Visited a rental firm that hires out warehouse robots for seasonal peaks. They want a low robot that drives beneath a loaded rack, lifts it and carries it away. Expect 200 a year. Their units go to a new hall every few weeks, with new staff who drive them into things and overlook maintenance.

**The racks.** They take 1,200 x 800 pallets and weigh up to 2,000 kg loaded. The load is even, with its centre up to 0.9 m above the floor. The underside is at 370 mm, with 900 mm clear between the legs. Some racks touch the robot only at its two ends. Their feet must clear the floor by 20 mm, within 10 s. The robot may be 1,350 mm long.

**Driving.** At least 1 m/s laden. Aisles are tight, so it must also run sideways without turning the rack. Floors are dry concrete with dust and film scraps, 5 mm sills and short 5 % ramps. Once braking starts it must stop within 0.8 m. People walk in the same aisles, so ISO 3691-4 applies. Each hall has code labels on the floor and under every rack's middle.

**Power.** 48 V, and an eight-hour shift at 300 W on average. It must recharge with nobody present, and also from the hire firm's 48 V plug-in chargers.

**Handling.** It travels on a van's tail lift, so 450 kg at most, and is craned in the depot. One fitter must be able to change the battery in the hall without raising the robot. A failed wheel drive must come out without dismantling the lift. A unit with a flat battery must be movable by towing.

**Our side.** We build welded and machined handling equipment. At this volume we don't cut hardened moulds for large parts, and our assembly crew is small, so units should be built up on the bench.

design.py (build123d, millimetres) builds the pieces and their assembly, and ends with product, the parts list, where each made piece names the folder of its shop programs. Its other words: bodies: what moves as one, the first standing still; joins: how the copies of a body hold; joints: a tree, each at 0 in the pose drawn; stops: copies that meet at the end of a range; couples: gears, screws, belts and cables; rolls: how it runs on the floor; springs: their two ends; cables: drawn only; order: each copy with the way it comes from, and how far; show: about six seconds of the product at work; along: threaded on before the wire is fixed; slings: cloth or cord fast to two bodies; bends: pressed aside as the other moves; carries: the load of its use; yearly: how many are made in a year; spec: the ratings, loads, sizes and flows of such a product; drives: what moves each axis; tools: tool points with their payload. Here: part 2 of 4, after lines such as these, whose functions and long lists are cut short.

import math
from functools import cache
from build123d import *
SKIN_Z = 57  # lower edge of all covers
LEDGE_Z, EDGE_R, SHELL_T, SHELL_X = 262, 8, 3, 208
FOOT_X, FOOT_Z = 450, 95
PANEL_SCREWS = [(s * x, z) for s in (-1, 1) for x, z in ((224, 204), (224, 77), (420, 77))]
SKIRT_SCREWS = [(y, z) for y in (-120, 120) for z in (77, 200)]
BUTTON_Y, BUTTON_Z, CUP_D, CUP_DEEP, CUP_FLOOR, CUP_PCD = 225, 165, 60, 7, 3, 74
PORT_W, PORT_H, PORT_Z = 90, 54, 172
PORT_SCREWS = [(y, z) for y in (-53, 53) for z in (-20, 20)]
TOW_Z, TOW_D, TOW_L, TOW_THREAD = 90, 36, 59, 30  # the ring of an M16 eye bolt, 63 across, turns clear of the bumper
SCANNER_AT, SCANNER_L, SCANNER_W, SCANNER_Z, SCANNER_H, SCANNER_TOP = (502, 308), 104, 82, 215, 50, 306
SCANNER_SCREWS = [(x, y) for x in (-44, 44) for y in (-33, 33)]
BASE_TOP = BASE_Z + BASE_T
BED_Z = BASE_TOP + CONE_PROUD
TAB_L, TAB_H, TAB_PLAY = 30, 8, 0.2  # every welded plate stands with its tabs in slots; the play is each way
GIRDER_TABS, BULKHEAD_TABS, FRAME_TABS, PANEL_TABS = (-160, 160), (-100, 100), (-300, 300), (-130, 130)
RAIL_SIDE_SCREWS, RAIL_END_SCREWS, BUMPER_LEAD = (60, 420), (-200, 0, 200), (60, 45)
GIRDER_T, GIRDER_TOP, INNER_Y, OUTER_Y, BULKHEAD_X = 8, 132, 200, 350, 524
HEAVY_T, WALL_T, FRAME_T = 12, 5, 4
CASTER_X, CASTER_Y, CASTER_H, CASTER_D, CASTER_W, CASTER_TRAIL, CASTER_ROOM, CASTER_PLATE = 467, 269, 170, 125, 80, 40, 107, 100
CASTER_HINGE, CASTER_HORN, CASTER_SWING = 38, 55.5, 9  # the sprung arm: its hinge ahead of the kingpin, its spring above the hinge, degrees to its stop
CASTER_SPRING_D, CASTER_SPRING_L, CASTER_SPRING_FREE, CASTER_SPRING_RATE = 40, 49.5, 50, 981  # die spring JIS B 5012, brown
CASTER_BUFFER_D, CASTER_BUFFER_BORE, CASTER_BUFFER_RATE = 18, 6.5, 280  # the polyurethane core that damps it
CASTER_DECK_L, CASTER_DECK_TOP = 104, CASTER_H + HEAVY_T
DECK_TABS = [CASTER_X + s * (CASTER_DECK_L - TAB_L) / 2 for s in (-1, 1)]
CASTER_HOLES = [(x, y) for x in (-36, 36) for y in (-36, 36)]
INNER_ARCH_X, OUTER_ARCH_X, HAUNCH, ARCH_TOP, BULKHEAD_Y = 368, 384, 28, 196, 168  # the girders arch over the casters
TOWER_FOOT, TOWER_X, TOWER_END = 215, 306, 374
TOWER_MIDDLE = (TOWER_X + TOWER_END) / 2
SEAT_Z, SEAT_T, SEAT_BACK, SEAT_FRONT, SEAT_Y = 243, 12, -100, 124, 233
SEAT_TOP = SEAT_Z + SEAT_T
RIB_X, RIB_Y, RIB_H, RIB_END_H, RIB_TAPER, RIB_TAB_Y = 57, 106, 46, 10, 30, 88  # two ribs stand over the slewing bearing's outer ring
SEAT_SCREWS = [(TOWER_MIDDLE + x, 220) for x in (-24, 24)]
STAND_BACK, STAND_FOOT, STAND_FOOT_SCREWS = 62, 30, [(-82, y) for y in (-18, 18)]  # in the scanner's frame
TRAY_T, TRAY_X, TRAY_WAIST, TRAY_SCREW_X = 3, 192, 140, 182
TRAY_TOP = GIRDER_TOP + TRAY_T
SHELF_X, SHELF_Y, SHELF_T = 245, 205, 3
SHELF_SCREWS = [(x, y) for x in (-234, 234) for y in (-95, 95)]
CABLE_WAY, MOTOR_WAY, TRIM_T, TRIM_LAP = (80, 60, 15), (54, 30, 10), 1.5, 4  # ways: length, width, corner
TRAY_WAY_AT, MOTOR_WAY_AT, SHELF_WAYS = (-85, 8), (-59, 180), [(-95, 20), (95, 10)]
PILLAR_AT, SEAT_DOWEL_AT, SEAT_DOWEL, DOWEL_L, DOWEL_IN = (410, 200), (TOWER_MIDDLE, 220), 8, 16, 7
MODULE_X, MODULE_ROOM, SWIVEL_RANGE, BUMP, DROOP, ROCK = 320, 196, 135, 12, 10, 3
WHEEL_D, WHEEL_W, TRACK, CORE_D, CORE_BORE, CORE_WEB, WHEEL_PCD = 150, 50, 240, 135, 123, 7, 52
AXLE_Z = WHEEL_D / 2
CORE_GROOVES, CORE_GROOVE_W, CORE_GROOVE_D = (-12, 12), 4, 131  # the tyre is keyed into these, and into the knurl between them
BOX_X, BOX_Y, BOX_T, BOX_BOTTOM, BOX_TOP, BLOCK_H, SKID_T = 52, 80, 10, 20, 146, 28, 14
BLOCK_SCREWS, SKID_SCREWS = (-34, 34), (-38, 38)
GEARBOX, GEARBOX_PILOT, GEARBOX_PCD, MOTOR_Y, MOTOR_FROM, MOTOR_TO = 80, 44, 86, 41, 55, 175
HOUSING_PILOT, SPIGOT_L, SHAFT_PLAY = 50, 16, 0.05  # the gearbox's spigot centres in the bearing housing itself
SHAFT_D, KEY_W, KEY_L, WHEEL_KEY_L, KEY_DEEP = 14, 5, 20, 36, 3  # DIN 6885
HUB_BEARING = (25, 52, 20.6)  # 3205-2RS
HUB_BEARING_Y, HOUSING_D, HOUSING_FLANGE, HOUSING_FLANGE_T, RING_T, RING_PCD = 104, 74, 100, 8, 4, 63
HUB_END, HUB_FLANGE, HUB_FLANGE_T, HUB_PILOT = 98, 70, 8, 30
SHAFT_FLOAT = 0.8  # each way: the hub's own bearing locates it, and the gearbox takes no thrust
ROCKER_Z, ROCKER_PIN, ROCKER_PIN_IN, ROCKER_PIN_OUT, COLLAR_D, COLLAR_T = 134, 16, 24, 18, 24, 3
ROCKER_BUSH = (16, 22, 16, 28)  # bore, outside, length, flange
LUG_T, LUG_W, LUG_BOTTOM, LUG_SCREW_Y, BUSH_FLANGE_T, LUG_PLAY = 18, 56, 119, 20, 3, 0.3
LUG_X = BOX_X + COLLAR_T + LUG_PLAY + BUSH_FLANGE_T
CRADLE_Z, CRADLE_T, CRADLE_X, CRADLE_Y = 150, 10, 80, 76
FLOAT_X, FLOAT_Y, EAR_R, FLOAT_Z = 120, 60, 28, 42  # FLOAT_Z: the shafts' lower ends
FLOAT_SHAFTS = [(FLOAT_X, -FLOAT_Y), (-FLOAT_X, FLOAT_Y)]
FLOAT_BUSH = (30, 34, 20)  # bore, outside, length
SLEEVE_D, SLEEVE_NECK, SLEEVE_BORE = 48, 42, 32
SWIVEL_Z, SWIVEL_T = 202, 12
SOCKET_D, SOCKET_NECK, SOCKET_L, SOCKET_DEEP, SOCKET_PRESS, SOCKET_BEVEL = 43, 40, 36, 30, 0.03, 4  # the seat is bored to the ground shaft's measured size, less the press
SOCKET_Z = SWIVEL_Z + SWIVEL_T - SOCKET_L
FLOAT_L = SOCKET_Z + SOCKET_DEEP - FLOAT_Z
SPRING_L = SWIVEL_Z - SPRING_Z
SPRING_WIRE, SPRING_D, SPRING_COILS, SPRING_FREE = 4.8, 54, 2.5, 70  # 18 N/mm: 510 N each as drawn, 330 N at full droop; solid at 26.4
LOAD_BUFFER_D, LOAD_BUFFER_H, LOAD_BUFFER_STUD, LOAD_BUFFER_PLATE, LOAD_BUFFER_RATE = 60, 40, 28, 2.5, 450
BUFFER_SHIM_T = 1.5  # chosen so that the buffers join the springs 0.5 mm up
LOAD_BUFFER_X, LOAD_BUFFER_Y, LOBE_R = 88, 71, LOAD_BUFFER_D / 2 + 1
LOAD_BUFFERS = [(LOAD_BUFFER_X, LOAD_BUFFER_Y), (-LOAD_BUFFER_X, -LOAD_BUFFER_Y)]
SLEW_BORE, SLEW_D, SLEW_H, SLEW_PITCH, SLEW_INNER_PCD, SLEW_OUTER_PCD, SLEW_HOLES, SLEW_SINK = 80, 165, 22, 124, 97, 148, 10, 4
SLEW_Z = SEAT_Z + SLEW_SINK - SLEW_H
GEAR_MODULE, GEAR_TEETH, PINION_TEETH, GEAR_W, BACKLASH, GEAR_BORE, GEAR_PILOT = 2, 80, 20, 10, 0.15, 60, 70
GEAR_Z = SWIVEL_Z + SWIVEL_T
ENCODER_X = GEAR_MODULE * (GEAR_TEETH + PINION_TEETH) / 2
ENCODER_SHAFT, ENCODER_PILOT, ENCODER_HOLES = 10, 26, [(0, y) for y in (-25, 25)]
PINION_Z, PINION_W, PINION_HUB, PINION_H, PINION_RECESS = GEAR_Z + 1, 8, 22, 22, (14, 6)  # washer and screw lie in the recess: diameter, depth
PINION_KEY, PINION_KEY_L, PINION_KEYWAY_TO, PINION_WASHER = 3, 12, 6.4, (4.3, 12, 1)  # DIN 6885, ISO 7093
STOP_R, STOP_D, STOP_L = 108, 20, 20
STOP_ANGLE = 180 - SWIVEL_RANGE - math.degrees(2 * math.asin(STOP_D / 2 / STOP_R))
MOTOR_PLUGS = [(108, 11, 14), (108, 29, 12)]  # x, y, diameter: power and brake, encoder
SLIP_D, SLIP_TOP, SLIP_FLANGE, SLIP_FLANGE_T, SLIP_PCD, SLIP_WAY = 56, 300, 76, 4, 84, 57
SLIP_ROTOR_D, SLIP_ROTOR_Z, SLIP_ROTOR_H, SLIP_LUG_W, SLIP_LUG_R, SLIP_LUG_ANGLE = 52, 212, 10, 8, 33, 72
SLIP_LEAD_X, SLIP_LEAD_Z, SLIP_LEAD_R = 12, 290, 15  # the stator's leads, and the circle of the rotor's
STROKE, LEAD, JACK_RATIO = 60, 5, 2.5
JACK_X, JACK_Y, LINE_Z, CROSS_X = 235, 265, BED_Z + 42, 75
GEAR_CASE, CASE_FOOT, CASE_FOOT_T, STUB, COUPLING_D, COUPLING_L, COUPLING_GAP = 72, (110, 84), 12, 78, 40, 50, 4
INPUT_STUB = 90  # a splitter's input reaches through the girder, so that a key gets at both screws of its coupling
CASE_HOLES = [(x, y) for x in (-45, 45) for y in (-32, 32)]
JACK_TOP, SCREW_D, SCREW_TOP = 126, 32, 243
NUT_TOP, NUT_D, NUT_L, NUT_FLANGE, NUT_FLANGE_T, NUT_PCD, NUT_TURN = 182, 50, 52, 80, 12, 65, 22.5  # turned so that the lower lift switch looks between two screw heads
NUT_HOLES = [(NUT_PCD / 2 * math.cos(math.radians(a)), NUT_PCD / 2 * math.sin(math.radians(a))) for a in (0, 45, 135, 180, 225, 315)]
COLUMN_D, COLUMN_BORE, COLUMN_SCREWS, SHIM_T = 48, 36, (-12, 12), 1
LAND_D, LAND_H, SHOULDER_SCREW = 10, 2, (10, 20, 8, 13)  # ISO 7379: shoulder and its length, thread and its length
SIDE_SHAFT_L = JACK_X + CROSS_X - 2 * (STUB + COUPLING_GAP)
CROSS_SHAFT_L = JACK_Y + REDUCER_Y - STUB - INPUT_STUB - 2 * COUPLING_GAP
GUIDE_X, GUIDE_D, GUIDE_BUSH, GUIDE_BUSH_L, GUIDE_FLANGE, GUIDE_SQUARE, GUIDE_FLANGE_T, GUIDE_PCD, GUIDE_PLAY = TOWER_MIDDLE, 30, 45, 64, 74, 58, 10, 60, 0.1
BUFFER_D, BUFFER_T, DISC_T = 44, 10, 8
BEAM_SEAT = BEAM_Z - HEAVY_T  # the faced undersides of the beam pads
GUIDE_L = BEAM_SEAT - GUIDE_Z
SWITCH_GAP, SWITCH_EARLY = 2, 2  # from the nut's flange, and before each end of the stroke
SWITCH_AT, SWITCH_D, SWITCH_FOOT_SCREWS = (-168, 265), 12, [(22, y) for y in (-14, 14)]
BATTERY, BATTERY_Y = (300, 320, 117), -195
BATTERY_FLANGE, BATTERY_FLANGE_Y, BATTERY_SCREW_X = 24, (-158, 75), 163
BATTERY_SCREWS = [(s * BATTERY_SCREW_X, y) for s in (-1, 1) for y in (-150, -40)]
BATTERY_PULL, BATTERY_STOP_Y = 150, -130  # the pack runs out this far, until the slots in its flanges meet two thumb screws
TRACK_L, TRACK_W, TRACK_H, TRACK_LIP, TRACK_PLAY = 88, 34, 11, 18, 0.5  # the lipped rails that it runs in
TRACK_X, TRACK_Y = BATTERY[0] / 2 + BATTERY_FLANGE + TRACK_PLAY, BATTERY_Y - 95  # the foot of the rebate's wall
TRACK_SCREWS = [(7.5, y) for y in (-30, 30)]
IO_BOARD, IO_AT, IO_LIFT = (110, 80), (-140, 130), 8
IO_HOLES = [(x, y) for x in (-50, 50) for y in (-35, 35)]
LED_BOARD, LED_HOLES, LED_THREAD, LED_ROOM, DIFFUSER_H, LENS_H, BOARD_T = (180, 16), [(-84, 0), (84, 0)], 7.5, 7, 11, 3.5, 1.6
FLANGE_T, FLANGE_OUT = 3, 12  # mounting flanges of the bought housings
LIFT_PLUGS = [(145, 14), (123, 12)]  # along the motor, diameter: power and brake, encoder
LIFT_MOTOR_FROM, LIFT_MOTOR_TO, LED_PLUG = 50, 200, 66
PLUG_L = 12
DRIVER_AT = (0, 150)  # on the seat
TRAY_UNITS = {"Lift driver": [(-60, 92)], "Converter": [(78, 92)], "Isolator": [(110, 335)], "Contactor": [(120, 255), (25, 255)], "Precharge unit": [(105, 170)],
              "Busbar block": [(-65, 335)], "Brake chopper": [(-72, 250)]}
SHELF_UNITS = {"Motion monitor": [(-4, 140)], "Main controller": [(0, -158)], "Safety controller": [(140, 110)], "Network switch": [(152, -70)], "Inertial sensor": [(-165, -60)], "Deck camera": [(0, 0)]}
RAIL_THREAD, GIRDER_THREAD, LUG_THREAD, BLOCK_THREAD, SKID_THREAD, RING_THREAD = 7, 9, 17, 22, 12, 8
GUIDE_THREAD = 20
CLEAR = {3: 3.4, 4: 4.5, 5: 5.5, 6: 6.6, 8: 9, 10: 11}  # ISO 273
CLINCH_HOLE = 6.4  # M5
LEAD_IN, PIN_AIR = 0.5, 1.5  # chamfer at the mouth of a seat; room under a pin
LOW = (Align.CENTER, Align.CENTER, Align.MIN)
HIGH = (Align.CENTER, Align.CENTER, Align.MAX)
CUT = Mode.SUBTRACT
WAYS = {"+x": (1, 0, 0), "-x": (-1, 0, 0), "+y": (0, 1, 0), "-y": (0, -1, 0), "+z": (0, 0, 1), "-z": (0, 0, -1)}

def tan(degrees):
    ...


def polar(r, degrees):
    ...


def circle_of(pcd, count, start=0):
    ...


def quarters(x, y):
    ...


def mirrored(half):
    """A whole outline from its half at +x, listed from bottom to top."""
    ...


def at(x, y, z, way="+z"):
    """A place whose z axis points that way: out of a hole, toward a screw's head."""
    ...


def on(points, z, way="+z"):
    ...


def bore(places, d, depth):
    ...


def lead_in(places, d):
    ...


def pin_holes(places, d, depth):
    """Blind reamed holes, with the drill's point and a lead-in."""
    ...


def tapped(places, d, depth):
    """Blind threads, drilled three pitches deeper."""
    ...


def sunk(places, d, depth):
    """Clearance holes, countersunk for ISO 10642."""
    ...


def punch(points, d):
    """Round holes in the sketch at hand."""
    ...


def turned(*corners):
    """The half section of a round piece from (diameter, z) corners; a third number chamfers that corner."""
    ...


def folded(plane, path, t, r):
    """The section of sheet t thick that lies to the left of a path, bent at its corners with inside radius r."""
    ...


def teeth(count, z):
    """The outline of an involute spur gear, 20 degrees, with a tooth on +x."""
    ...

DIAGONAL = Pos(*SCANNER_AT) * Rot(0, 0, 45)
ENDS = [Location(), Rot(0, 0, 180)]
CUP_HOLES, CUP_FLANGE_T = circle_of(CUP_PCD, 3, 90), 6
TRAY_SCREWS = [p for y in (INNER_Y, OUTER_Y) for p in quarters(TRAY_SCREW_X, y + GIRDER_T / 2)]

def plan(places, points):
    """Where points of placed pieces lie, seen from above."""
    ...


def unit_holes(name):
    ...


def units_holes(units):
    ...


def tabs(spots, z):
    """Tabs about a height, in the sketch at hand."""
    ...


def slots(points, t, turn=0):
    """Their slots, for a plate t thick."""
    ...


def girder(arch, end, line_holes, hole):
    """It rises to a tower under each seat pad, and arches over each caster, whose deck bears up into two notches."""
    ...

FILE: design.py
@cache
def make_outer_girder():
    return girder(OUTER_ARCH_X, BULKHEAD_X + 2, ((-JACK_X - CROSS_X) / 2, 0, (JACK_X + CROSS_X) / 2), COUPLING_D + 16)  # a key reaches the side line's couplings


@cache
def make_bulkhead():
    ear = INNER_Y + GIRDER_T
    with BuildPart() as wall:
        with BuildSketch():
            Polygon(*mirrored([(BULKHEAD_Y, BASE_TOP), (BULKHEAD_Y, CASTER_H - HAUNCH), (BULKHEAD_Y + HAUNCH, CASTER_H), (ear, CASTER_H), (ear, ARCH_TOP), (150, ARCH_TOP), (100, GIRDER_TOP)]), align=None)
            tabs(BULKHEAD_TABS, BASE_TOP)
            with Locations(*[(y, LINE_Z) for y in (-70, 70)]):
                SlotOverall(100, 40, mode=CUT)
        extrude(amount=GIRDER_T)
    return wall.part


def corner_threads():
    """In a caster deck, for a scanner's stand, or else for the radio or the speaker."""
    return plan([DIAGONAL], STAND_FOOT_SCREWS) + units_holes({"Radio": [(CASTER_X, CASTER_Y)]})


@cache
def make_caster_deck():
    middle, between = (INNER_Y + GIRDER_T + OUTER_Y) / 2, OUTER_Y - INNER_Y - GIRDER_T
    with BuildPart() as deck:
        with BuildSketch():
            with Locations((CASTER_X, middle)):
                Rectangle(CASTER_DECK_L, between - 2 * TAB_PLAY)
            with Locations(*[(x, middle) for x in DECK_TABS]):
                Rectangle(TAB_L, between + 2 * GIRDER_T)
            punch(plan([Pos(CASTER_X, CASTER_Y)], CASTER_HOLES), CLEAR[10])
            punch(corner_threads(), 6)
        extrude(amount=HEAVY_T / 2, both=True)
    return deck.part


PAD_SCREWS, PAD_DOWEL = plan([Pos(-TOWER_MIDDLE, 0)], SEAT_SCREWS), plan([Pos(-TOWER_MIDDLE, 0)], [SEAT_DOWEL_AT])
BUSH_HOLES = circle_of(GUIDE_PCD, 4, 45)
PAD_BUSH_HOLES = plan([Pos(0, JACK_Y)], BUSH_HOLES)


def pad_outline():
    with BuildSketch() as flat:
        with Locations((0, INNER_Y)):
            Rectangle(TOWER_END - TOWER_X, OUTER_Y + GIRDER_T - INNER_Y, align=(Align.CENTER, Align.MIN))
        slots([(0, y + GIRDER_T / 2) for y in (INNER_Y, OUTER_Y)], GIRDER_T)
        punch([(0, JACK_Y)], GUIDE_BUSH)
    return flat.sketch


@cache
def make_seat_pad():
    """It bridges both girders. All four are faced and bored in the welded chassis; the jig for the gear cases' seats then lies on them."""
    with BuildPart() as cap:
        extrude(pad_outline(), HEAVY_T)
        lead_in([at(0, JACK_Y, HEAVY_T)], GUIDE_BUSH)
        bore(on(PAD_SCREWS, HEAVY_T), 8, HEAVY_T)
        bore(on(PAD_BUSH_HOLES, HEAVY_T), 6, HEAVY_T)
        pin_holes(on(PAD_DOWEL, HEAVY_T), SEAT_DOWEL, DOWEL_IN + PIN_AIR)
    return cap.part


@cache
def make_side_frame():
    with BuildPart() as frame:
        with BuildSketch() as flat:
            Polygon(*mirrored([(435, BASE_TOP + 0.2), (435, FOOT_Z - 3), (242, FOOT_Z - 3), (242, 218), (SHELL_X, 218), (SHELL_X, FOOT_Z - 3)]), align=None)
            fillet(flat.vertices().filter_by_position(Axis.Y, SKIN_Z, LEDGE_Z), 5)
            tabs(FRAME_TABS, BASE_TOP)
            punch(PANEL_SCREWS, 5)
        extrude(amount=WALL_T)
    return frame.part


def cup_screws():
    return plan([Pos(y, BUTTON_Z) for y in (-BUTTON_Y, BUTTON_Y)], CUP_HOLES)


def port_screws():
    return plan([Pos(0, PORT_Z)], PORT_SCREWS)


@cache
def make_end_panel():
    with BuildPart() as panel:
        with BuildSketch() as flat:
            Polygon(*mirrored([(220, BASE_TOP + 0.2), (220, 95), (270, 120), (270, 214)]), align=None)  # cut back where the casters swing
            fillet(flat.vertices().group_by(Axis.Y)[-1], 8)
            tabs(PANEL_TABS, BASE_TOP)
            punch([(-BUTTON_Y, BUTTON_Z), (BUTTON_Y, BUTTON_Z)], CUP_D)
            with Locations((0, PORT_Z)):
                RectangleRounded(PORT_W, PORT_H, 3, mode=CUT)
            with Locations((BUMPER_LEAD[0], BASE_TOP)):  # way for the bumper's lead
                SlotOverall(40, 16, rotation=90, mode=CUT)
            punch(SKIRT_SCREWS, 5)
            punch([(0, TOW_Z)], TOW_D + 0.6)
        extrude(amount=WALL_T)
        sunk(on(cup_screws() + port_screws(), WALL_T), 3, WALL_T)
    return panel.part


@cache
def make_towing_boss():
    """Welded to the bulkhead and in the end panel; the towing eye's collar seats on its outer face, just proud of the skirt."""
    with BuildPart() as boss:
        revolve(turned((0, 0), (TOW_D, 0), (TOW_D, TOW_L, 0.5), (0, TOW_L)), Axis.Z)
        tapped([at(0, 0, TOW_L)], 16, TOW_THREAD)
    return boss.part


@cache
def make_scanner_stand():
    with BuildPart() as stand:
        path = [(-STAND_BACK - STAND_FOOT, CASTER_DECK_TOP), (FRAME_T - STAND_BACK, CASTER_DECK_TOP), (FRAME_T - STAND_BACK, SCANNER_Z - FRAME_T), (SCANNER_L / 2, SCANNER_Z - FRAME_T)]
        extrude(folded(Plane.XZ, path, FRAME_T, FRAME_T), SCANNER_W / 2, both=True)
        with BuildSketch():
            with Locations((-SCANNER_L / 2, 0)):
                with Locations((0, -SCANNER_W / 2), (0, SCANNER_W / 2)):
                    Rectangle(SCANNER_L, 22, align=(Align.MAX, Align.CENTER))
            with Locations((-20, 0)):
                RectangleRounded(20, 44, 5)
            with Locations(*STAND_FOOT_SCREWS):
                Circle(CLEAR[6] / 2)
            with Locations(*SCANNER_SCREWS):
                Circle(2)
        extrude(amount=LEDGE_Z, mode=CUT)
    return stand.part


TRACKS = [Pos(0, TRACK_Y, TRAY_TOP) * e * Pos(TRACK_X, 0) for e in ENDS]
TRACK_STOPS = [(BATTERY_SCREW_X - TRACK_X, s * (BATTERY_Y + BATTERY_STOP_Y - TRACK_Y)) for s in (1, -1)]  # one for each hand
TRAY_NUTS = [*units_holes(TRAY_UNITS), *plan([Pos(0, BATTERY_Y)], BATTERY_SCREWS), *plan(TRACKS, TRACK_SCREWS), *plan([Pos(*SWITCH_AT)], SWITCH_FOOT_SCREWS)]


@cache
def make_battery_rail():
    with BuildPart() as rail:
        with BuildSketch():
            with Locations((TRACK_W / 2 - TRACK_LIP, 0)):
                RectangleRounded(TRACK_W, TRACK_L, 3)
            punch(TRACK_SCREWS, CLEAR[5])
            punch(TRACK_STOPS, 5)
        extrude(amount=TRACK_H)
        Box(TRACK_LIP, TRACK_L, FLANGE_T + TRACK_PLAY, align=(Align.MAX, Align.CENTER, Align.MIN), mode=CUT)
    return rail.part


@cache
def make_power_tray():
    edge = OUTER_Y + GIRDER_T + 6
    with BuildPart() as tray:
        with BuildSketch() as flat:
            Polygon(*mirrored([(TRAY_X, -edge), (TRAY_X, -190), (TRAY_WAIST, -140), (TRAY_WAIST, 140), (TRAY_X, 190), (TRAY_X, edge)]), align=None)
            fillet(flat.vertices(), 8)
            with Locations(MOTOR_WAY_AT):
                RectangleRounded(*MOTOR_WAY, mode=CUT)
            with Locations(TRAY_WAY_AT):
                RectangleRounded(*CABLE_WAY, mode=CUT)
            punch(TRAY_SCREWS, CLEAR[4])
            punch(unit_holes("Floor camera"), 3)
            punch(TRAY_NUTS, CLINCH_HOLE)
        extrude(amount=TRAY_T)
    return tray.part


@cache
def make_control_shelf():
    with BuildPart() as shelf:
        with BuildSketch():
            RectangleRounded(2 * SHELF_X, 2 * SHELF_Y, 10)
            with Locations(*SHELF_WAYS):
                RectangleRounded(*CABLE_WAY, mode=CUT)
            punch(SHELF_SCREWS, CLEAR[5])
            punch(units_holes(SHELF_UNITS) + plan([Pos(*IO_AT)], IO_HOLES), 3)
        extrude(amount=SHELF_T)
    return shelf.part


# The lower switch sees the lower edge of a ball nut's flange, the upper one the upper edge of its column's flange.
SWITCH_HEIGHTS = (NUT_TOP - NUT_FLANGE_T + SWITCH_EARLY, NUT_TOP + NUT_FLANGE_T + STROKE - SWITCH_EARLY)


@cache
def make_switch_bracket():
    with BuildPart() as bracket:
        extrude(folded(Plane.XZ, [(0, SWITCH_HEIGHTS[1] + 16), (0, TRAY_TOP), (34, TRAY_TOP)], FRAME_T, FRAME_T), 23, both=True)
        with BuildSketch(Plane.YZ):
            with Locations(*[(0, z) for z in SWITCH_HEIGHTS]):
                SlotOverall(20, SWITCH_D + 0.5, rotation=90)
        extrude(amount=FRAME_T, mode=CUT)
        bore(on(SWITCH_FOOT_SCREWS, TRAY_TOP + FRAME_T), CLEAR[5], FRAME_T)
    return bracket.part


# ======== Drive module ========
SLEW_SEAT, SEAT_DOWEL_HOLE = SLEW_D + 0.04, SEAT_DOWEL + 0.2
OUTER_RING_HOLES, INNER_RING_HOLES = circle_of(SLEW_OUTER_PCD, SLEW_HOLES, 18), circle_of(SLEW_INNER_PCD, SLEW_HOLES)
SLEW_RELIEF, SLIP_HOLES, LUG_TURN = SLEW_PITCH + 10, circle_of(SLIP_PCD, 4, 45), Rot(0, 0, SLIP_LUG_ANGLE)
STOP_POSTS, DOG = [polar(STOP_R, a) for a in (STOP_ANGLE, -STOP_ANGLE)], [(-STOP_R, 0)]


def on_seat(points):
    return [(x - MODULE_X, s * y) for x, y in points for s in (1, -1)]


@cache
def make_module_seat():
    """With its ribs, the bearing's register stays flat to 0.02 mm under a laden module."""
    half = [(SEAT_FRONT, 60), (102, 212), (TOWER_END - MODULE_X + 4, SEAT_Y), (TOWER_X - MODULE_X - 4, SEAT_Y), (-80, 196), (SEAT_BACK, 100)]
    round_dowel, slotted_dowel = on_seat([SEAT_DOWEL_AT])
    with BuildPart() as seat:
        with BuildSketch() as flat:
            Polygon(*half, *[(x, -y) for x, y in reversed(half)], align=None)
            fillet(flat.vertices(), 6)
            punch([(0, 0)], SLIP_WAY)
            with Locations(LUG_TURN):  # the lug of the slip ring's rotor passes here
                RectangleRounded(SLIP_LUG_R + 1, SLIP_LUG_W + 2, 2, align=(Align.MIN, Align.CENTER), mode=CUT)
            punch(SLIP_HOLES, 4)
            slots(quarters(RIB_X, RIB_TAB_Y), HEAVY_T, 90)
            punch(OUTER_RING_HOLES, 5)
            punch([(ENCODER_X, 0)], ENCODER_PILOT)
            punch(plan([Pos(ENCODER_X, 0)], ENCODER_HOLES), 4)
            punch(on_seat(SEAT_SCREWS), CLEAR[8])
            punch([round_dowel], SEAT_DOWEL_HOLE)
            with Locations(slotted_dowel):
                SlotOverall(SEAT_DOWEL + 4, SEAT_DOWEL_HOLE, rotation=90, mode=CUT)
            punch(on_seat([PILLAR_AT]), 6)
            punch(on_seat([SHELF_SCREWS[-1]]), 5)
            punch(plan([e * Pos(*DRIVER_AT) for e in ENDS], unit_holes("Wheel driver")), 4)
        extrude(amount=SEAT_T)
        bore([at(0, 0, 0, "-z")], SLEW_SEAT, SLEW_SINK)
        bore([at(0, 0, 0, "-z")], SLEW_RELIEF, SLEW_SINK + 1)
        lead_in([at(0, 0, 0, "-z")], SLEW_SEAT)
        sunk(on(STOP_POSTS, SEAT_T), 8, SEAT_T)
        lead_in([at(ENCODER_X, 0, SEAT_T)], ENCODER_PILOT)
    return seat.part


@cache
def make_seat_rib():
    with BuildPart() as rib:
        with BuildSketch():
            Polygon(*mirrored([(RIB_Y, 0), (RIB_Y, RIB_END_H), (RIB_Y - RIB_TAPER, RIB_H)]), align=None)
            tabs((-RIB_TAB_Y, RIB_TAB_Y), 0)
        extrude(amount=HEAVY_T / 2, both=True)
    return rib.part


@cache
def make_steering_gear():
    land, pilot = SLEW_Z - GEAR_Z, 4
    with BuildPart() as gear:
        extrude(teeth(GEAR_TEETH, 0), GEAR_W, dir=(0, 0, 1))
        bore([at(0, 0, GEAR_W)], SLEW_INNER_PCD, GEAR_W)
        revolve(turned((GEAR_BORE, -pilot, 1), (GEAR_PILOT - 0.04, -pilot, 0.5), (GEAR_PILOT - 0.04, 0), (SLEW_PITCH - 12, 0), (SLEW_PITCH - 12, land),
                       (SLEW_BORE - 0.03, land), (SLEW_BORE - 0.03, land + pilot, 0.5), (GEAR_BORE, land + pilot, 1)), Axis.Z)
        bore(on(INNER_RING_HOLES, land), CLEAR[5], land)
        Box(SLIP_LUG_R, SLIP_LUG_W, 4 * land, align=(Align.MIN, Align.CENTER, Align.CENTER), mode=CUT)  # keyway for the slip ring's rotor
    return gear.part


@cache
def make_encoder_pinion():
    """Keyed to the encoder's shaft, and drawn against its shoulder by a locked screw."""
    recess, deep = PINION_RECESS
    with BuildPart() as pinion:
        extrude(teeth(PINION_TEETH, 0), PINION_W, dir=(0, 0, 1))
        revolve(turned((0, PINION_W), (PINION_HUB, PINION_W), (PINION_HUB, PINION_H, 0.5), (0, PINION_H)), Axis.Z)
        bore([at(0, 0, PINION_H)], ENCODER_SHAFT, PINION_H)
        lead_in([at(0, 0, PINION_H)], ENCODER_SHAFT)
        bore([at(0, 0, 0, "-z")], recess, deep)
        Box(PINION_KEYWAY_TO, PINION_KEY, PINION_H, align=(Align.MIN, Align.CENTER, Align.MIN), mode=CUT)
    return pinion.part


def eared(before, back, after, r):
    """A plate's outline, alike after half a turn, with a round ear at each float shaft; the ear's end runs back to y = back."""
    x, y = FLOAT_X + EAR_R, FLOAT_Y + EAR_R
    half = [*before, (x, -y), (x, back), *after]
    with BuildSketch() as flat:
        Polygon(*half, *[(-u, -v) for u, v in half], align=None)
        small = [v for v in flat.vertices() if abs(v.X) < FLOAT_X]
        fillet([v for v in flat.vertices() if abs(v.X) > FLOAT_X], EAR_R)
        fillet([flat.vertices().sort_by_distance(v)[0] for v in small], r)
    return flat.sketch.faces()[0]


@cache
def make_swivel_plate():
    with BuildPart() as plate:
        with BuildSketch():
            add(eared([(FLOAT_X - EAR_R, -FLOAT_Y - EAR_R)], -10, [(LOAD_BUFFER_X + LOBE_R, LOAD_BUFFER_Y + LOBE_R), (LOAD_BUFFER_X - LOBE_R, LOAD_BUFFER_Y + LOBE_R), (0, 66)], EAR_R))
            punch([(0, 0)], GEAR_PILOT)
            punch(INNER_RING_HOLES, CLEAR[5])
            punch(FLOAT_SHAFTS, SOCKET_NECK + 0.3)
        extrude(amount=SWIVEL_T)
        lead_in([at(0, 0, SWIVEL_T)], GEAR_PILOT)
        sunk(on(DOG, 0, "-z"), 8, SWIVEL_T)
    return plate.part


@cache
def make_float_socket(stock=0):
    """Its shoulder bears under the swivel plate, and a weld fills the bevel of its neck. Both are then bored in one set-up, which sets the shafts' spacing."""
    seat, shoulder = GUIDE_D - SOCKET_PRESS - stock, SOCKET_L - SWIVEL_T
    with BuildPart() as socket:
        revolve(turned((seat, 0, LEAD_IN), (SOCKET_D, 0, 1), (SOCKET_D, shoulder), (SOCKET_NECK, shoulder), (SOCKET_NECK, SOCKET_L, SOCKET_BEVEL), (CLEAR[10], SOCKET_L),
                       (CLEAR[10], SOCKET_DEEP), (seat, SOCKET_DEEP)), Axis.Z)
    return socket.part


@cache
def make_stop_post():
    with BuildPart() as post:
        revolve(turned((8, 0), (STOP_D, 0, 0.5), (STOP_D, STOP_L, 0.5), (8, STOP_L)), Axis.Z)
    return post.part


LUG_SCREWS = quarters(LUG_X + LUG_T / 2, LUG_SCREW_Y)


@cache
def make_cradle():
    x, y, r = LOAD_BUFFER_X, LOAD_BUFFER_Y, LOBE_R
    lobe = [(CRADLE_X, 0), (CRADLE_X, y - r), (x + r, y - r), (x + r, y + r), (x - r, y + r), (x - r, CRADLE_Y)]  # under a buffer; the motor's leads rise before it
    with BuildPart() as cradle:
        with BuildSketch():
            add(eared([(CRADLE_X - 10, -CRADLE_Y), (CRADLE_X + 10, -FLOAT_Y - EAR_R)], EAR_R - FLOAT_Y, lobe, 6))
            punch(FLOAT_SHAFTS, SLEEVE_NECK + 0.3)
            punch(LUG_SCREWS, CLEAR[8])
            punch(LOAD_BUFFERS, 10)
        extrude(amount=CRADLE_T)
    return cradle.part


@cache
def make_buffer_shim():
    with BuildPart() as shim:
        with BuildSketch():
            Circle(LOAD_BUFFER_D / 2)
            punch([(0, 0)], CLEAR[10])
        extrude(amount=BUFFER_SHIM_T)
    return shim.part


SLEEVE_Z, BUSH_SEAT = FLOAT_Z + DROOP, FLOAT_BUSH[2] + 1
SLEEVE_L = SOCKET_Z - BUMP - SLEEVE_Z


@cache
def make_float_sleeve(stock=0):
    """Its seats are bored in the welded cradle, to the spacing of the swivel plate's sockets."""
    seat, top, shoulder = FLOAT_BUSH[1] - stock, SLEEVE_L, CRADLE_Z - SLEEVE_Z
    with BuildPart() as sleeve:
        revolve(turned((seat, 0, 0.5), (SLEEVE_D, 0, 0.5), (SLEEVE_D, shoulder), (SLEEVE_NECK, shoulder), (SLEEVE_NECK, top, 1), (seat, top, 0.5),
                       (seat, top - BUSH_SEAT), (SLEEVE_BORE, top - BUSH_SEAT), (SLEEVE_BORE, BUSH_SEAT), (seat, BUSH_SEAT)), Axis.Z)
    return sleeve.part


@cache
def make_rocker_pin():
    """Pressed into the top block; its collar keeps it in, and runs on the flange of the bush."""
    tight, running = ROCKER_PIN + 0.03, ROCKER_PIN - 0.05
    with BuildPart() as pin:
        revolve(turned((0, -ROCKER_PIN_IN), (tight, -ROCKER_PIN_IN, 1), (tight, 0), (COLLAR_D, 0), (COLLAR_D, COLLAR_T), (running, COLLAR_T),
                       (running, COLLAR_T + ROCKER_PIN_OUT, 1), (0, COLLAR_T + ROCKER_PIN_OUT)), Axis.Z)
    return pin.part


@cache
def make_spring():
    with BuildPart() as spring:
        Cylinder(SPRING_D / 2, SPRING_L, align=LOW)
        Cylinder(SPRING_D / 2 - SPRING_WIRE, SPRING_L, align=LOW, mode=CUT)
    return spring.part


LUG_HOLES = [at(x, CRADLE_Z - ROCKER_Z, LUG_T / 2, "+y") for x in (-LUG_SCREW_Y, LUG_SCREW_Y)]


@cache
def make_rocker_lug():
    top = CRADLE_Z - ROCKER_Z
    with BuildPart() as lug:
        with BuildSketch() as flat:
            Polygon(*mirrored([(LUG_W / 2, LUG_BOTTOM - ROCKER_Z), (LUG_W / 2, top)]), align=None)
            fillet(flat.vertices().group_by(Axis.Y)[0], 8)
            Circle(ROCKER_BUSH[1] / 2, mode=CUT)
        extrude(amount=LUG_T)
        lead_in([at(0, 0, 0, "-z")], ROCKER_BUSH[1])
        tapped(LUG_HOLES, 8, LUG_THREAD)
    return lug.part


BLOCK_HOLES, SKID_HOLES = [[e * at(x, BOX_Y, 0, "+y") for e in ENDS for x in spots] for spots in (BLOCK_SCREWS, SKID_SCREWS)]
PIN_HOLES = [e * at(BOX_X, 0, ROCKER_Z - BOX_TOP + BLOCK_H / 2, "+x") for e in ENDS]


def box_plate(t, holes, screw, depth):
    with BuildPart() as plate:
        Box(2 * BOX_X, 2 * BOX_Y, t)
        tapped(holes, screw, depth)
    return plate.part


@cache
def make_top_block():
    with BuildPart() as block:
        add(box_plate(BLOCK_H, BLOCK_HOLES, 10, BLOCK_THREAD))
        pin_holes(PIN_HOLES, ROCKER_PIN, ROCKER_PIN_IN + PIN_AIR)
    return block.part


@cache
def make_skid_plate():
    return box_plate(SKID_T, SKID_HOLES, 5, SKID_THREAD)


SIDE_TOP_SCREWS = [(x, BOX_TOP - BLOCK_H / 2 - AXLE_Z) for x in BLOCK_SCREWS]
SIDE_BOTTOM_SCREWS = [(x, BOX_BOTTOM + SKID_T / 2 - AXLE_Z) for x in SKID_SCREWS]
GEARBOX_HOLES = circle_of(GEARBOX_PCD, 4, 45)


@cache
def make_box_side():
    with BuildPart() as side:
        with BuildSketch() as flat:
            Polygon(*mirrored([(BOX_X, BOX_BOTTOM - AXLE_Z), (BOX_X, BOX_TOP - AXLE_Z)]), align=None)
            fillet(flat.vertices(), 4)
            punch([(0, 0)], HOUSING_PILOT)
            punch(GEARBOX_HOLES, CLEAR[6])
        extrude(amount=BOX_T)
        lead_in([at(0, 0, BOX_T)], HOUSING_PILOT)
        sunk(on(SIDE_TOP_SCREWS, BOX_T), 10, BOX_T)
        sunk(on(SIDE_BOTTOM_SCREWS, BOX_T), 5, BOX_T)
    return side.part


# Pieces on a wheel's axle have z along it, measured from the middle of the module.
HOUSING_Y = BOX_Y + BOX_T
RING_Y = HUB_BEARING_Y + HUB_BEARING[2] + 0.1
WHEEL_OUT = (TRACK + WHEEL_W) / 2
HUB_FACE = WHEEL_OUT - CORE_WEB
RING_HOLES, WHEEL_HOLES = circle_of(RING_PCD, 4), circle_of(WHEEL_PCD, 6, 30)
CIRCLIP_GROOVE, CIRCLIP_T, CIRCLIP_SLOT = 23.9, 1.2, 1.3  # DIN 471 for 25


@cache
def make_bearing_housing():
    pilot, flange, bore_d = HOUSING_PILOT - 0.04, HOUSING_Y + HOUSING_FLANGE_T, HUB_BEARING[1] - 0.01  # K7
    with BuildPart() as housing:
        revolve(turned((GEARBOX_PILOT, HOUSING_Y - 4, 0.5), (pilot, HOUSING_Y - 4, 0.5), (pilot, HOUSING_Y), (HOUSING_FLANGE, HOUSING_Y, 0.5), (HOUSING_FLANGE, flange, 0.5), (HOUSING_D, flange),
                       (HOUSING_D, RING_Y, 0.5), (bore_d, RING_Y, 0.5), (bore_d, HUB_BEARING_Y), (GEARBOX_PILOT, HUB_BEARING_Y)), Axis.Z)
        bore(on(GEARBOX_HOLES, flange), CLEAR[6], HOUSING_FLANGE_T)
        tapped(on(RING_HOLES, RING_Y), 4, RING_THREAD)
    return housing.part

@cache
def make_bearing_ring():
    with BuildPart() as ring:
        with BuildSketch():
            Circle(HOUSING_D / 2 + 1)
            Circle(22.5, mode=CUT)
        extrude(amount=RING_T)
        sunk(on(RING_HOLES, RING_T), 4, RING_T)
    return ring.part


KEYWAY_TO = SHAFT_D / 2 + 2.3  # DIN 6885


@cache
def make_wheel_hub():
    d = HUB_BEARING[0] + 0.01  # k5
    shoulder, back, groove = HUB_BEARING_Y + HUB_BEARING[2], HUB_FACE - HUB_FLANGE_T, HUB_BEARING_Y - CIRCLIP_SLOT
    with BuildPart() as hub:
        revolve(turned((SHAFT_D, HUB_END, 0.5), (d, HUB_END, 1), (d, groove), (CIRCLIP_GROOVE, groove), (CIRCLIP_GROOVE, HUB_BEARING_Y), (d, HUB_BEARING_Y), (d, shoulder),
                       (d + 6, shoulder), (d + 6, back), (HUB_FLANGE, back, 0.5), (HUB_FLANGE, HUB_FACE, 0.5), (HUB_PILOT - 0.04, HUB_FACE), (HUB_PILOT - 0.04, WHEEL_OUT - 2, 0.5), (SHAFT_D, WHEEL_OUT - 2, 0.5)), Axis.Z)
        with BuildSketch(Plane.XY.offset(HUB_END)):
            Rectangle(KEYWAY_TO, KEY_W, align=(Align.MIN, Align.CENTER))
        extrude(amount=WHEEL_W, mode=CUT)
        bore(on(WHEEL_HOLES, HUB_FACE), 6, HUB_FLANGE_T)
    return hub.part


def core_grooves():
    with BuildPart() as rings:
        with Locations(*[(0, 0, z) for z in CORE_GROOVES]):
            Cylinder(CORE_D / 2 + 1, CORE_GROOVE_W)
            Cylinder(CORE_GROOVE_D / 2, CORE_GROOVE_W, mode=CUT)
    return rings.part


@cache
def make_wheel_core():
    half = WHEEL_W / 2
    with BuildPart() as core:
        revolve(turned((CORE_BORE, -half, 1), (CORE_D, -half), (CORE_D, half), (HUB_PILOT, half, 0.5), (HUB_PILOT, half - CORE_WEB, 0.8), (CORE_BORE, half - CORE_WEB)), Axis.Z)
        add(core_grooves(), mode=CUT)
        bore(on(WHEEL_HOLES, half), CLEAR[6], CORE_WEB)
    return core.part


@cache
def make_tyre():
    with BuildPart() as tyre:
        Cylinder(WHEEL_D / 2, WHEEL_W)
        fillet(tyre.edges().filter_by(GeomType.CIRCLE), 3)
        Cylinder(CORE_D / 2, WHEEL_W, mode=CUT)
        add(core_grooves())
    return tyre.part


# ======== Lift ========
def line_shaft(length):
    d = SHAFT_D
    with BuildPart() as shaft:
        revolve(turned((0, -length / 2), (d, -length / 2, 0.5), (d, length / 2, 0.5), (0, length / 2)), Axis.Z)
        extrude(keyways(length), KEY_DEEP, mode=CUT)
    return shaft.part


def keyways(length):
    with BuildSketch(Plane.YZ.offset(SHAFT_D / 2 - KEY_DEEP)) as floors:
        with Locations(*[(0, z) for z in key_places(length)]):
            SlotOverall(KEY_L, KEY_W, rotation=90)
    return floors.sketch


def key_places(length):
    return [s * (length - KEY_L - 5) / 2 for s in (-1, 1)]


@cache
def make_side_shaft():
    return line_shaft(SIDE_SHAFT_L)


@cache
def make_cross_shaft():
    return line_shaft(CROSS_SHAFT_L)


COLUMN_H, COLUMN_ROOM = BEAM_SEAT - SHIM_T - LAND_H - NUT_TOP, SCREW_TOP + 5 - NUT_TOP
COLUMN_HOLES = plan([Rot(0, 0, NUT_TURN)], NUT_HOLES)


@cache
def make_lift_column():
    top, room = COLUMN_H, COLUMN_ROOM
    with BuildPart() as column:
        revolve(turned((COLUMN_BORE, 0, 1), (NUT_FLANGE, 0, 0.5), (NUT_FLANGE, NUT_FLANGE_T, 0.5), (COLUMN_D, NUT_FLANGE_T), (COLUMN_D, top, 1), (LAND_D, top), (LAND_D, top + LAND_H),
                       (0, top + LAND_H), (0, room), (COLUMN_BORE, room)), Axis.Z)
        bore(on(COLUMN_HOLES, NUT_FLANGE_T), 8, NUT_FLANGE_T)
        bore(on([(x, 0) for x in COLUMN_SCREWS], top), SHOULDER_SCREW[2], top - room)
    return column.part


@cache
def make_column_shim():
    """Chosen to suit, so that all four jacks bear alike."""
    with BuildPart() as shim:
        with BuildSketch():
            Circle(COLUMN_D / 2)
            punch([(x, 0) for x in COLUMN_SCREWS], CLEAR[10])
        extrude(amount=SHIM_T)
    return shim.part


def ground_shaft(length):
    with BuildPart() as shaft:
        revolve(turned((0, 0), (GUIDE_D, 0, 1), (GUIDE_D, length, 1), (0, length)), Axis.Z)
        tapped([at(0, 0, length), at(0, 0, 0, "-z")], 10, GUIDE_THREAD)
    return shaft.part


@cache
def make_guide_shaft():
    return ground_shaft(GUIDE_L)


@cache
def make_float_shaft():
    return ground_shaft(FLOAT_L)


@cache
def make_stop_disc():
    with BuildPart() as disc:
        revolve(turned((0, 0), (BUFFER_D, 0, 0.5), (BUFFER_D, DISC_T, 0.5), (0, DISC_T)), Axis.Z)
        sunk([at(0, 0, DISC_T)], 10, DISC_T)
    return disc.part


@cache
def make_stop_ring():
    with BuildPart() as ring:
        with BuildSketch():
            Circle(BUFFER_D / 2)
            Circle((GUIDE_D - 0.8) / 2, mode=CUT)  # it grips its shaft
        extrude(amount=BUFFER_T)
    return ring.part


# ======== Boards ========
def board(size, holes):
    with BuildPart() as laminate:
        with BuildSketch():
            Rectangle(*size)
            punch(holes, 3.2)
        extrude(amount=BOARD_T)
    return laminate.part


@cache
def make_io_board():
    return board(IO_BOARD, IO_HOLES)


@cache
def make_led_board():
    return board(LED_BOARD, LED_HOLES)


# ======== Bought: drives and bearings ========
GAP = 0.1  # between the fixed and the moving part of a bought unit


def steps(rows, grow=0):
    """The half section of a stepped shaft from (diameter, from, to) rows; grown, the room that it turns in."""
    with BuildSketch(Plane.XZ) as half:
        for d, z0, z1 in rows:
            with Locations((0, z0 - grow)):
                Rectangle(d / 2 + grow, z1 - z0 + 2 * grow, align=(Align.MIN, Align.MIN))
    return half.sketch.faces()[0]


def keyed_shaft(rows, keys, key_length=KEY_L):
    with BuildPart() as shaft:
        revolve(steps(rows), Axis.Z)
        with BuildSketch(Plane.YZ):
            with Locations(*[(0, z) for z in keys]):
                SlotOverall(key_length, KEY_W - 0.02, rotation=90)
        extrude(amount=SHAFT_D / 2 + KEY_W - KEY_DEEP)
    return shaft.part


def room(rows):
    with BuildPart() as space:
        revolve(steps(rows, GAP), Axis.Z)
    return space.part


def servo(length):
    """An 80 mm servo with brake and encoder, from its flange along z."""
    with BuildPart() as motor:
        with BuildSketch() as frame:
            Rectangle(GEARBOX, GEARBOX)
            chamfer(frame.vertices(), 10)
        extrude(amount=length - 20)
        with BuildSketch():
            RectangleRounded(GEARBOX, GEARBOX, 6)
        extrude(amount=10)
        with Locations((0, 0, length - 52)):  # seam between stator and brake
            Box(GEARBOX + 2, GEARBOX + 2, 1, mode=CUT)
            Cylinder(GEARBOX / 2 - 1, 1)
        Cylinder(32, length, align=LOW)
        chamfer(motor.edges().group_by(Axis.Z)[-1], 3)
    return motor.part


SHAFT_END, HUB_WASHER = WHEEL_OUT - 2 + SHAFT_FLOAT, (5.3, 22, 2)
WHEEL_SHAFT = [(SHAFT_D - SHAFT_PLAY, 20, SHAFT_END), (20, 20, HUB_END - SHAFT_FLOAT), (56, 32, 50)]
AXLE = at(0, 0, AXLE_Z, "+y") * Rot(0, 0, 180)  # x along -X, y up


@cache
def make_wheel_gearbox():
    with BuildPart() as case:
        with BuildSketch(Plane.XY.offset(2)):
            RectangleRounded(GEARBOX + 4, GEARBOX, 5)
        extrude(amount=BOX_Y - 2)
        with Locations((0, 0, BOX_Y)):
            Cylinder(GEARBOX_PILOT / 2 - 0.01, SPIGOT_L, align=LOW)
        with Locations(at(-MOTOR_FROM, 0, MOTOR_Y, "+x")):
            Cylinder(32, 20, align=LOW)
        add(room(WHEEL_SHAFT), mode=CUT)
        bore(on(GEARBOX_HOLES, BOX_Y), 6, 15)
    return case.part


@cache
def make_wheel_motor():
    with BuildPart() as motor:
        with Locations(at(-MOTOR_FROM, 0, MOTOR_Y, "-x")):
            add(servo(MOTOR_TO - MOTOR_FROM))
        for x, y, d in MOTOR_PLUGS:
            with Locations(at(-x, GEARBOX / 2 + PLUG_L, y, "+y")):
                Cylinder(d / 2, 2 * PLUG_L, align=HIGH)
    return motor.part


@cache
def make_wheel_output():
    with BuildPart() as shaft:
        add(keyed_shaft(WHEEL_SHAFT, [TRACK / 2], WHEEL_KEY_L))
        bore([at(0, 0, SHAFT_END)], 5, 14)
    return shaft.part


THROUGH_SHAFT = [(SHAFT_D, -STUB, STUB), (26, -12, 12), (44, -24, -13)]
JACK_INPUT = [(SHAFT_D, -40, STUB), (26, -12, 12)]  # one stub only, toward the middle of the robot
BEVEL_SHAFT = [(SHAFT_D, 13.1, INPUT_STUB), (25.8, 13.1, 26)]
JACK_SCREW = [(25, LINE_Z - BED_Z + 13.1, JACK_TOP - BED_Z + 1), (44, 70, 80), (SCREW_D, JACK_TOP - BED_Z + 1, SCREW_TOP - BED_Z)]


def line(way):
    """On the axis of the line shafts in a gear case, with z that way and x up."""
    return Location(Plane((0, 0, LINE_Z - BED_Z), x_dir=(0, 0, 1), z_dir=WAYS[way]))


def gear_case(shafts):
    with BuildPart() as case:
        with BuildSketch():
            RectangleRounded(*CASE_FOOT, 8)
            punch(CASE_HOLES, CLEAR[8])
        extrude(amount=CASE_FOOT_T)
        with BuildSketch():
            RectangleRounded(GEAR_CASE, GEAR_CASE, 8)
        extrude(amount=LINE_Z - BED_Z + GEAR_CASE / 2)
        chamfer(case.edges().group_by(Axis.Z)[-1], 3)
        with Locations(*[line(way) for way in shafts]):  # seal covers
            Cylinder(25, GEAR_CASE / 2 + 6, align=LOW)
    return case.part


@cache
def make_jack_housing():
    with BuildPart() as jack:
        add(gear_case(["-x", "+x"]))
        Cylinder(32, JACK_TOP - BED_Z, align=LOW)
        add([room(JACK_SCREW), line("+x") * room(JACK_INPUT), line("-x") * room(JACK_INPUT)], mode=CUT)
    return jack.part


@cache
def make_ball_screw():
    with BuildPart() as screw:
        revolve(steps(JACK_SCREW), Axis.Z)
        chamfer(screw.edges().group_by(Axis.Z)[-1], 2)
    return screw.part


@cache
def make_ball_nut():
    with BuildPart() as nut:
        with BuildSketch():
            Circle(NUT_FLANGE / 2)
            Rectangle(NUT_FLANGE, 62, mode=Mode.INTERSECT)  # DIN 69051
            punch(NUT_HOLES, CLEAR[8])
        extrude(amount=-NUT_FLANGE_T)
        Cylinder(NUT_D / 2, NUT_L, align=HIGH)
        Cylinder(SCREW_D / 2 + 0.05, NUT_L, align=HIGH, mode=CUT)
    return nut.part


@cache
def make_bevel_shaft():
    return keyed_shaft(BEVEL_SHAFT, key_places(2 * INPUT_STUB)[1:])


@cache
def make_jack_input():
    return keyed_shaft(JACK_INPUT, key_places(2 * STUB)[1:])


@cache
def make_through_shaft():
    return keyed_shaft(THROUGH_SHAFT, key_places(2 * STUB))


@cache
def make_splitter_housing():
    with BuildPart() as box:
        add(gear_case(["-x", "+x", "+y"]))
        add([line("+x") * room(THROUGH_SHAFT), line("+y") * room(BEVEL_SHAFT)], mode=CUT)
    return box.part


@cache
def make_lift_reducer():
    with BuildPart() as box:
        add(gear_case(["-x", "+x"]))
        with Locations(line("+y")):
            Cylinder(28, LIFT_MOTOR_FROM, align=LOW)
        add(line("+x") * room(THROUGH_SHAFT), mode=CUT)
    return box.part


@cache
def make_lift_motor():
    with BuildPart() as motor:
        with Locations(line("+y") * Pos(0, 0, LIFT_MOTOR_FROM)):
            add(servo(LIFT_MOTOR_TO - LIFT_MOTOR_FROM))
        for y, d in LIFT_PLUGS:
            with Locations(at(GEARBOX / 2 + PLUG_L, y, LINE_Z - BED_Z, "+x")):
                Cylinder(d / 2, 2 * PLUG_L, align=HIGH)
    return motor.part


@cache
def make_coupling():
    d, half = COUPLING_D, COUPLING_L / 2
    with BuildPart() as coupling:
        revolve(turned((SHAFT_D, -half, 0.5), (d, -half, 1), (d, -7), (d - 3, -7), (d - 3, 7), (d, 7), (d, half, 1), (SHAFT_D, half, 0.5)), Axis.Z)
        Box(KEYWAY_TO, KEY_W, COUPLING_L, align=(Align.MIN, Align.CENTER, Align.CENTER), mode=CUT)
        with Locations((0, 0, 8 - half), (0, 0, half - 8)):  # clamping slits
            Box(d, 1.5, 16, align=(Align.MAX, Align.CENTER, Align.CENTER), mode=CUT)
        heads = [at(-13, d / 2, z, "+y") for z in (8 - half, half - 8)]
        bore(heads, 9.5, 13)
        with Locations(*[p * Pos(0, 0, -13) for p in heads]):  # clamping screws
            Cylinder(4.25, 5, align=LOW)
            Cylinder(2.5, 14, align=HIGH)
    return coupling.part


def race(d0, d1, pitch, width, ridge, outer):
    """One ring of a bearing; its rollers are drawn as a ridge on the inner ring."""
    edge, mid = pitch + 2 * GAP * outer, width / 2
    track = [(edge, 0), (edge, mid - ridge), (edge + 2 * ridge, mid), (edge, mid + ridge), (edge, width)]
    with BuildPart() as ring:
        revolve(turned(*track, *[((d0, d1)[outer], z, 0.8) for z in (width, 0)]), Axis.Z)
    return ring.part


@cache
def make_hub_bearing_inner():
    return race(*HUB_BEARING[:2], 36, HUB_BEARING[2], 4, False)


@cache
def make_hub_bearing_outer():
    return race(*HUB_BEARING[:2], 36, HUB_BEARING[2], 4, True)


@cache
def make_slewing_inner():
    with BuildPart() as ring:
        add(race(SLEW_BORE, SLEW_D, SLEW_PITCH, SLEW_H, 6, False))
        bore(on(INNER_RING_HOLES, SLEW_H), 5, SLEW_H)
    return ring.part


SLEW_HEAD_SINK = 5.4


@cache
def make_slewing_outer():
    holes = on(OUTER_RING_HOLES, 0, "-z")
    with BuildPart() as ring:
        add(race(SLEW_BORE, SLEW_D, SLEW_PITCH, SLEW_H, 6, True))
        bore(holes, CLEAR[5], SLEW_H)
        bore(holes, 9.5, SLEW_HEAD_SINK)
    return ring.part


@cache
def make_bush(d, outside, length, flange):
    end = BUSH_FLANGE_T - length
    with BuildPart() as bush:
        revolve(turned((d, end, 0.4), (outside, end, 0.4), (outside, 0), (flange, 0), (flange, BUSH_FLANGE_T), (d, BUSH_FLANGE_T, 0.5)), Axis.Z)
    return bush.part


GUIDE_HEAD_SINK = 6.1


@cache
def make_guide_bush():
    end, holes = GUIDE_BUSH_L, on(BUSH_HOLES, 0, "-z")
    with BuildPart() as bush:
        revolve(turned((GUIDE_D + GUIDE_PLAY, end), (GUIDE_BUSH, end, 1), (GUIDE_BUSH, GUIDE_FLANGE_T), (GUIDE_FLANGE, GUIDE_FLANGE_T), (GUIDE_FLANGE, 0), (GUIDE_D + GUIDE_PLAY, 0)), Axis.Z)
        Box(GUIDE_SQUARE, GUIDE_SQUARE, end, align=LOW, mode=Mode.INTERSECT)
        bore(holes, CLEAR[6], GUIDE_FLANGE_T)
        bore(holes, 11, GUIDE_HEAD_SINK)
    return bush.part


KINGPIN = [(30, -20, -6), (50, -9, -5)]
CASTER_AXLE_Z = CASTER_D / 2 - CASTER_H
CASTER_SPRING_X, CASTER_SPRING_Z, CASTER_CROWN = CASTER_HINGE, CASTER_AXLE_Z + CASTER_HORN, -31  # CASTER_CROWN: the underside of the fork's head
CASTER_AXLES = [at(-CASTER_TRAIL, 0, CASTER_AXLE_Z, way) for way in ("+y", "-y")]
CASTER_PIVOT, CASTER_SPRING = at(CASTER_HINGE, 0, CASTER_AXLE_Z, "+y"), at(CASTER_SPRING_X, 0, CASTER_SPRING_Z, "+x")
CASTER_BLADE, CASTER_CHEEK, CASTER_NOSE, CASTER_PIN, CASTER_AXLE_D, CASTER_HORN_T = 8, 21, 96, 16, 20, 14  # the first two from the middle


@cache
def make_caster_plate():
    with BuildPart() as plate:
        with BuildSketch():
            RectangleRounded(CASTER_PLATE, CASTER_PLATE, 10)
            punch(CASTER_HOLES, 10)
        extrude(amount=-HEAVY_T)
        Cylinder(38, 19.5, align=HIGH)
        add(room(KINGPIN), mode=CUT)
    return plate.part


@cache
def make_caster_fork():
    """The arm hinges between its cheeks. The arm's horn lies against the cross bar; only an overload brings the arm's post up to the fork's head."""
    axle, top, seat = CASTER_AXLE_Z, CASTER_CROWN + 1, CASTER_SPRING_X + CASTER_SPRING_L
    back, up = polar(CASTER_HINGE + CASTER_TRAIL, CASTER_SWING)
    with BuildPart() as fork:
        with BuildSketch(Plane.XZ) as side:
            Polygon((CASTER_HINGE - 13, axle - 13), (CASTER_HINGE + 16, axle - 13), (CASTER_NOSE, CASTER_SPRING_Z - 21), (CASTER_NOSE, top), (-10, top), (CASTER_HINGE - 13, axle + 22), align=None)
            fillet(side.vertices().group_by(Axis.Y)[0], 12)
            punch([(CASTER_HINGE - back, axle + up)], CASTER_D + 3)  # room for the raised wheels
        extrude(amount=CASTER_CHEEK + 6, both=True)
        Cylinder(CASTER_NOSE, CASTER_H, align=HIGH, mode=Mode.INTERSECT)
        with Locations((seat, 0, 0)):
            Box(2 * CASTER_NOSE, 2 * CASTER_CHEEK, CASTER_H, align=(Align.MAX, Align.CENTER, Align.MAX), mode=CUT)
        with Locations((CASTER_SPRING_X - CASTER_HORN_T, 0, top)):  # cross bar
            Box(10, 2 * CASTER_CHEEK, 20, align=(Align.MAX, Align.CENTER, Align.MAX))
        with Locations(CASTER_PIVOT):
            Cylinder(CASTER_PIN / 2, 2 * CASTER_CHEEK)
        with Locations(at(seat, 0, CASTER_SPRING_Z, "-x")):  # the damping core sits on this pin
            Cylinder(CASTER_BUFFER_BORE / 2, 20, align=LOW)
        revolve(steps([*KINGPIN, (84, CASTER_CROWN, -20)]), Axis.Z)
    return fork.part


@cache
def make_caster_arm():
    axle, post_x, post_r = CASTER_AXLE_Z, -25, 8
    post = (CASTER_CROWN - post_r - axle) / math.cos(math.radians(CASTER_SWING)) - (CASTER_HINGE - post_x) * tan(CASTER_SWING)
    with BuildPart() as arm:
        with BuildSketch(Plane.XZ):
            with Locations(((CASTER_HINGE - CASTER_TRAIL) / 2, axle)):
                SlotCenterToCenter(CASTER_HINGE + CASTER_TRAIL, 34)
            with Locations((post_x, axle + post / 2)):
                SlotCenterToCenter(post, 2 * post_r, rotation=90)
            Polygon((-CASTER_TRAIL, axle), (CASTER_SPRING_X, axle), (CASTER_SPRING_X, CASTER_SPRING_Z + 10), (CASTER_SPRING_X - CASTER_HORN_T, CASTER_SPRING_Z + 10),
                    (CASTER_SPRING_X - CASTER_HORN_T, CASTER_SPRING_Z - 10), align=None)
        extrude(amount=CASTER_BLADE, both=True)
        with Locations(CASTER_SPRING):  # the spring's seat
            Cylinder(CASTER_SPRING_D / 2 - 1, 6, align=HIGH)
        with Locations(*CASTER_AXLES):
            Cylinder(CASTER_AXLE_D / 2, CASTER_W / 2, align=LOW)
            with Locations((0, 0, CASTER_W / 2)):
                Cylinder(14, 4 - GAP, align=HIGH)
        with Locations(CASTER_PIVOT):
            Cylinder(12, 2 * (CASTER_CHEEK - GAP))
            Cylinder((CASTER_PIN + GAP) / 2, 2 * CASTER_CHEEK, mode=CUT)
    return arm.part


@cache
def make_caster_wheels():
    """One of the twin wheels; each turns by itself on its bearings."""
    inner, outer, d = CASTER_BLADE + 2 * GAP, CASTER_W / 2, CASTER_AXLE_D + GAP
    with BuildPart() as wheel:
        revolve(turned((d, inner), (CASTER_D, inner, 2), (CASTER_D, outer, 3), (CASTER_D - 26, outer), (CASTER_D - 30, outer - 4), (d, outer - 4)), Axis.Z)
    return wheel.part


@cache
def make_buffer_stud():
    with BuildPart() as stud:
        revolve(turned((0, -LOAD_BUFFER_STUD), (10, -LOAD_BUFFER_STUD, 1), (10, 0), (LOAD_BUFFER_D, 0), (LOAD_BUFFER_D, LOAD_BUFFER_PLATE), (0, LOAD_BUFFER_PLATE)), Axis.Z)
    return stud.part


@cache
def make_load_buffer():
    with BuildPart() as rubber:
        revolve(turned((0, LOAD_BUFFER_PLATE), (LOAD_BUFFER_D, LOAD_BUFFER_PLATE), (LOAD_BUFFER_D, LOAD_BUFFER_H, 2), (0, LOAD_BUFFER_H)), Axis.Z)
    return rubber.part


ENCODER_PLUG = at(19 + PLUG_L, 0, 22, "+x")
ENCODER_SHOULDER, ENCODER_END = PINION_Z + PINION_H - SEAT_TOP, PINION_Z + PINION_RECESS[1] + 0.5 - SEAT_TOP
ENCODER_ROTOR, ENCODER_THREAD = [(ENCODER_SHAFT - 0.02, ENCODER_END, 8), (13, ENCODER_SHOULDER, 8), (20, 6, 14)], 11


@cache
def make_encoder():
    with BuildPart() as case:
        with BuildSketch():
            SlotOverall(62, 24, rotation=90)
            punch(ENCODER_HOLES, CLEAR[4])
        extrude(amount=FLANGE_T)
        Cylinder(19, 34, align=LOW)
        Cylinder(ENCODER_PILOT / 2 - 0.02, 8, align=HIGH)
        with Locations(ENCODER_PLUG):
            Cylinder(4, 2 * PLUG_L, align=HIGH)
        add(room(ENCODER_ROTOR), mode=CUT)
    return case.part


@cache
def make_encoder_shaft():
    with BuildPart() as shaft:
        revolve(steps(ENCODER_ROTOR), Axis.Z)
        with BuildSketch(Plane.YZ):  # its key
            with Locations((0, (ENCODER_END + ENCODER_SHOULDER) / 2)):
                SlotOverall(PINION_KEY_L, PINION_KEY - 0.02, rotation=90)
        extrude(amount=PINION_KEYWAY_TO - 0.2)
        bore([at(0, 0, ENCODER_END, "-z")], 4, ENCODER_THREAD)
    return shaft.part


# The slip ring, with z from the seat's top. Each side of its stator has the leads to one driver; its rotor has those of both motors.
SLIP_END = SLIP_ROTOR_Z - SEAT_TOP
SLIP_ROTOR = [(SLIP_ROTOR_D, SLIP_END, SLIP_END + SLIP_ROTOR_H - 1), (30, SLIP_END, 30), (36, 10, 20)]
STATOR_LEADS = {f"{label} {k + 1}": e * at(x, SLIP_D / 2 + 4, SLIP_LEAD_Z - SEAT_TOP, "+y") for k, e in enumerate(ENDS) for label, x in (("motor", SLIP_LEAD_X), ("encoder", -SLIP_LEAD_X))}
ROTOR_LEADS = {f"{label} {k + 1}": e * at(*polar(SLIP_LEAD_R, a), SLIP_END, "-z") for k, e in enumerate(ENDS) for label, a in (("motor", 0), ("encoder", 90))}


@cache
def make_slip_stator():
    with BuildPart() as stator:
        with BuildSketch():
            RectangleRounded(SLIP_FLANGE, SLIP_FLANGE, 6)
            punch(SLIP_HOLES, CLEAR[4])
        extrude(amount=SLIP_FLANGE_T)
        revolve(turned((0, SLIP_END + SLIP_ROTOR_H), (SLIP_D, SLIP_END + SLIP_ROTOR_H, 1), (SLIP_D, SLIP_TOP - SEAT_TOP, 1), (0, SLIP_TOP - SEAT_TOP)), Axis.Z)
        with Locations(*STATOR_LEADS.values()):  # glands
            Cylinder(6, PLUG_L, align=HIGH)
        add(room(SLIP_ROTOR), mode=CUT)
    return stator.part
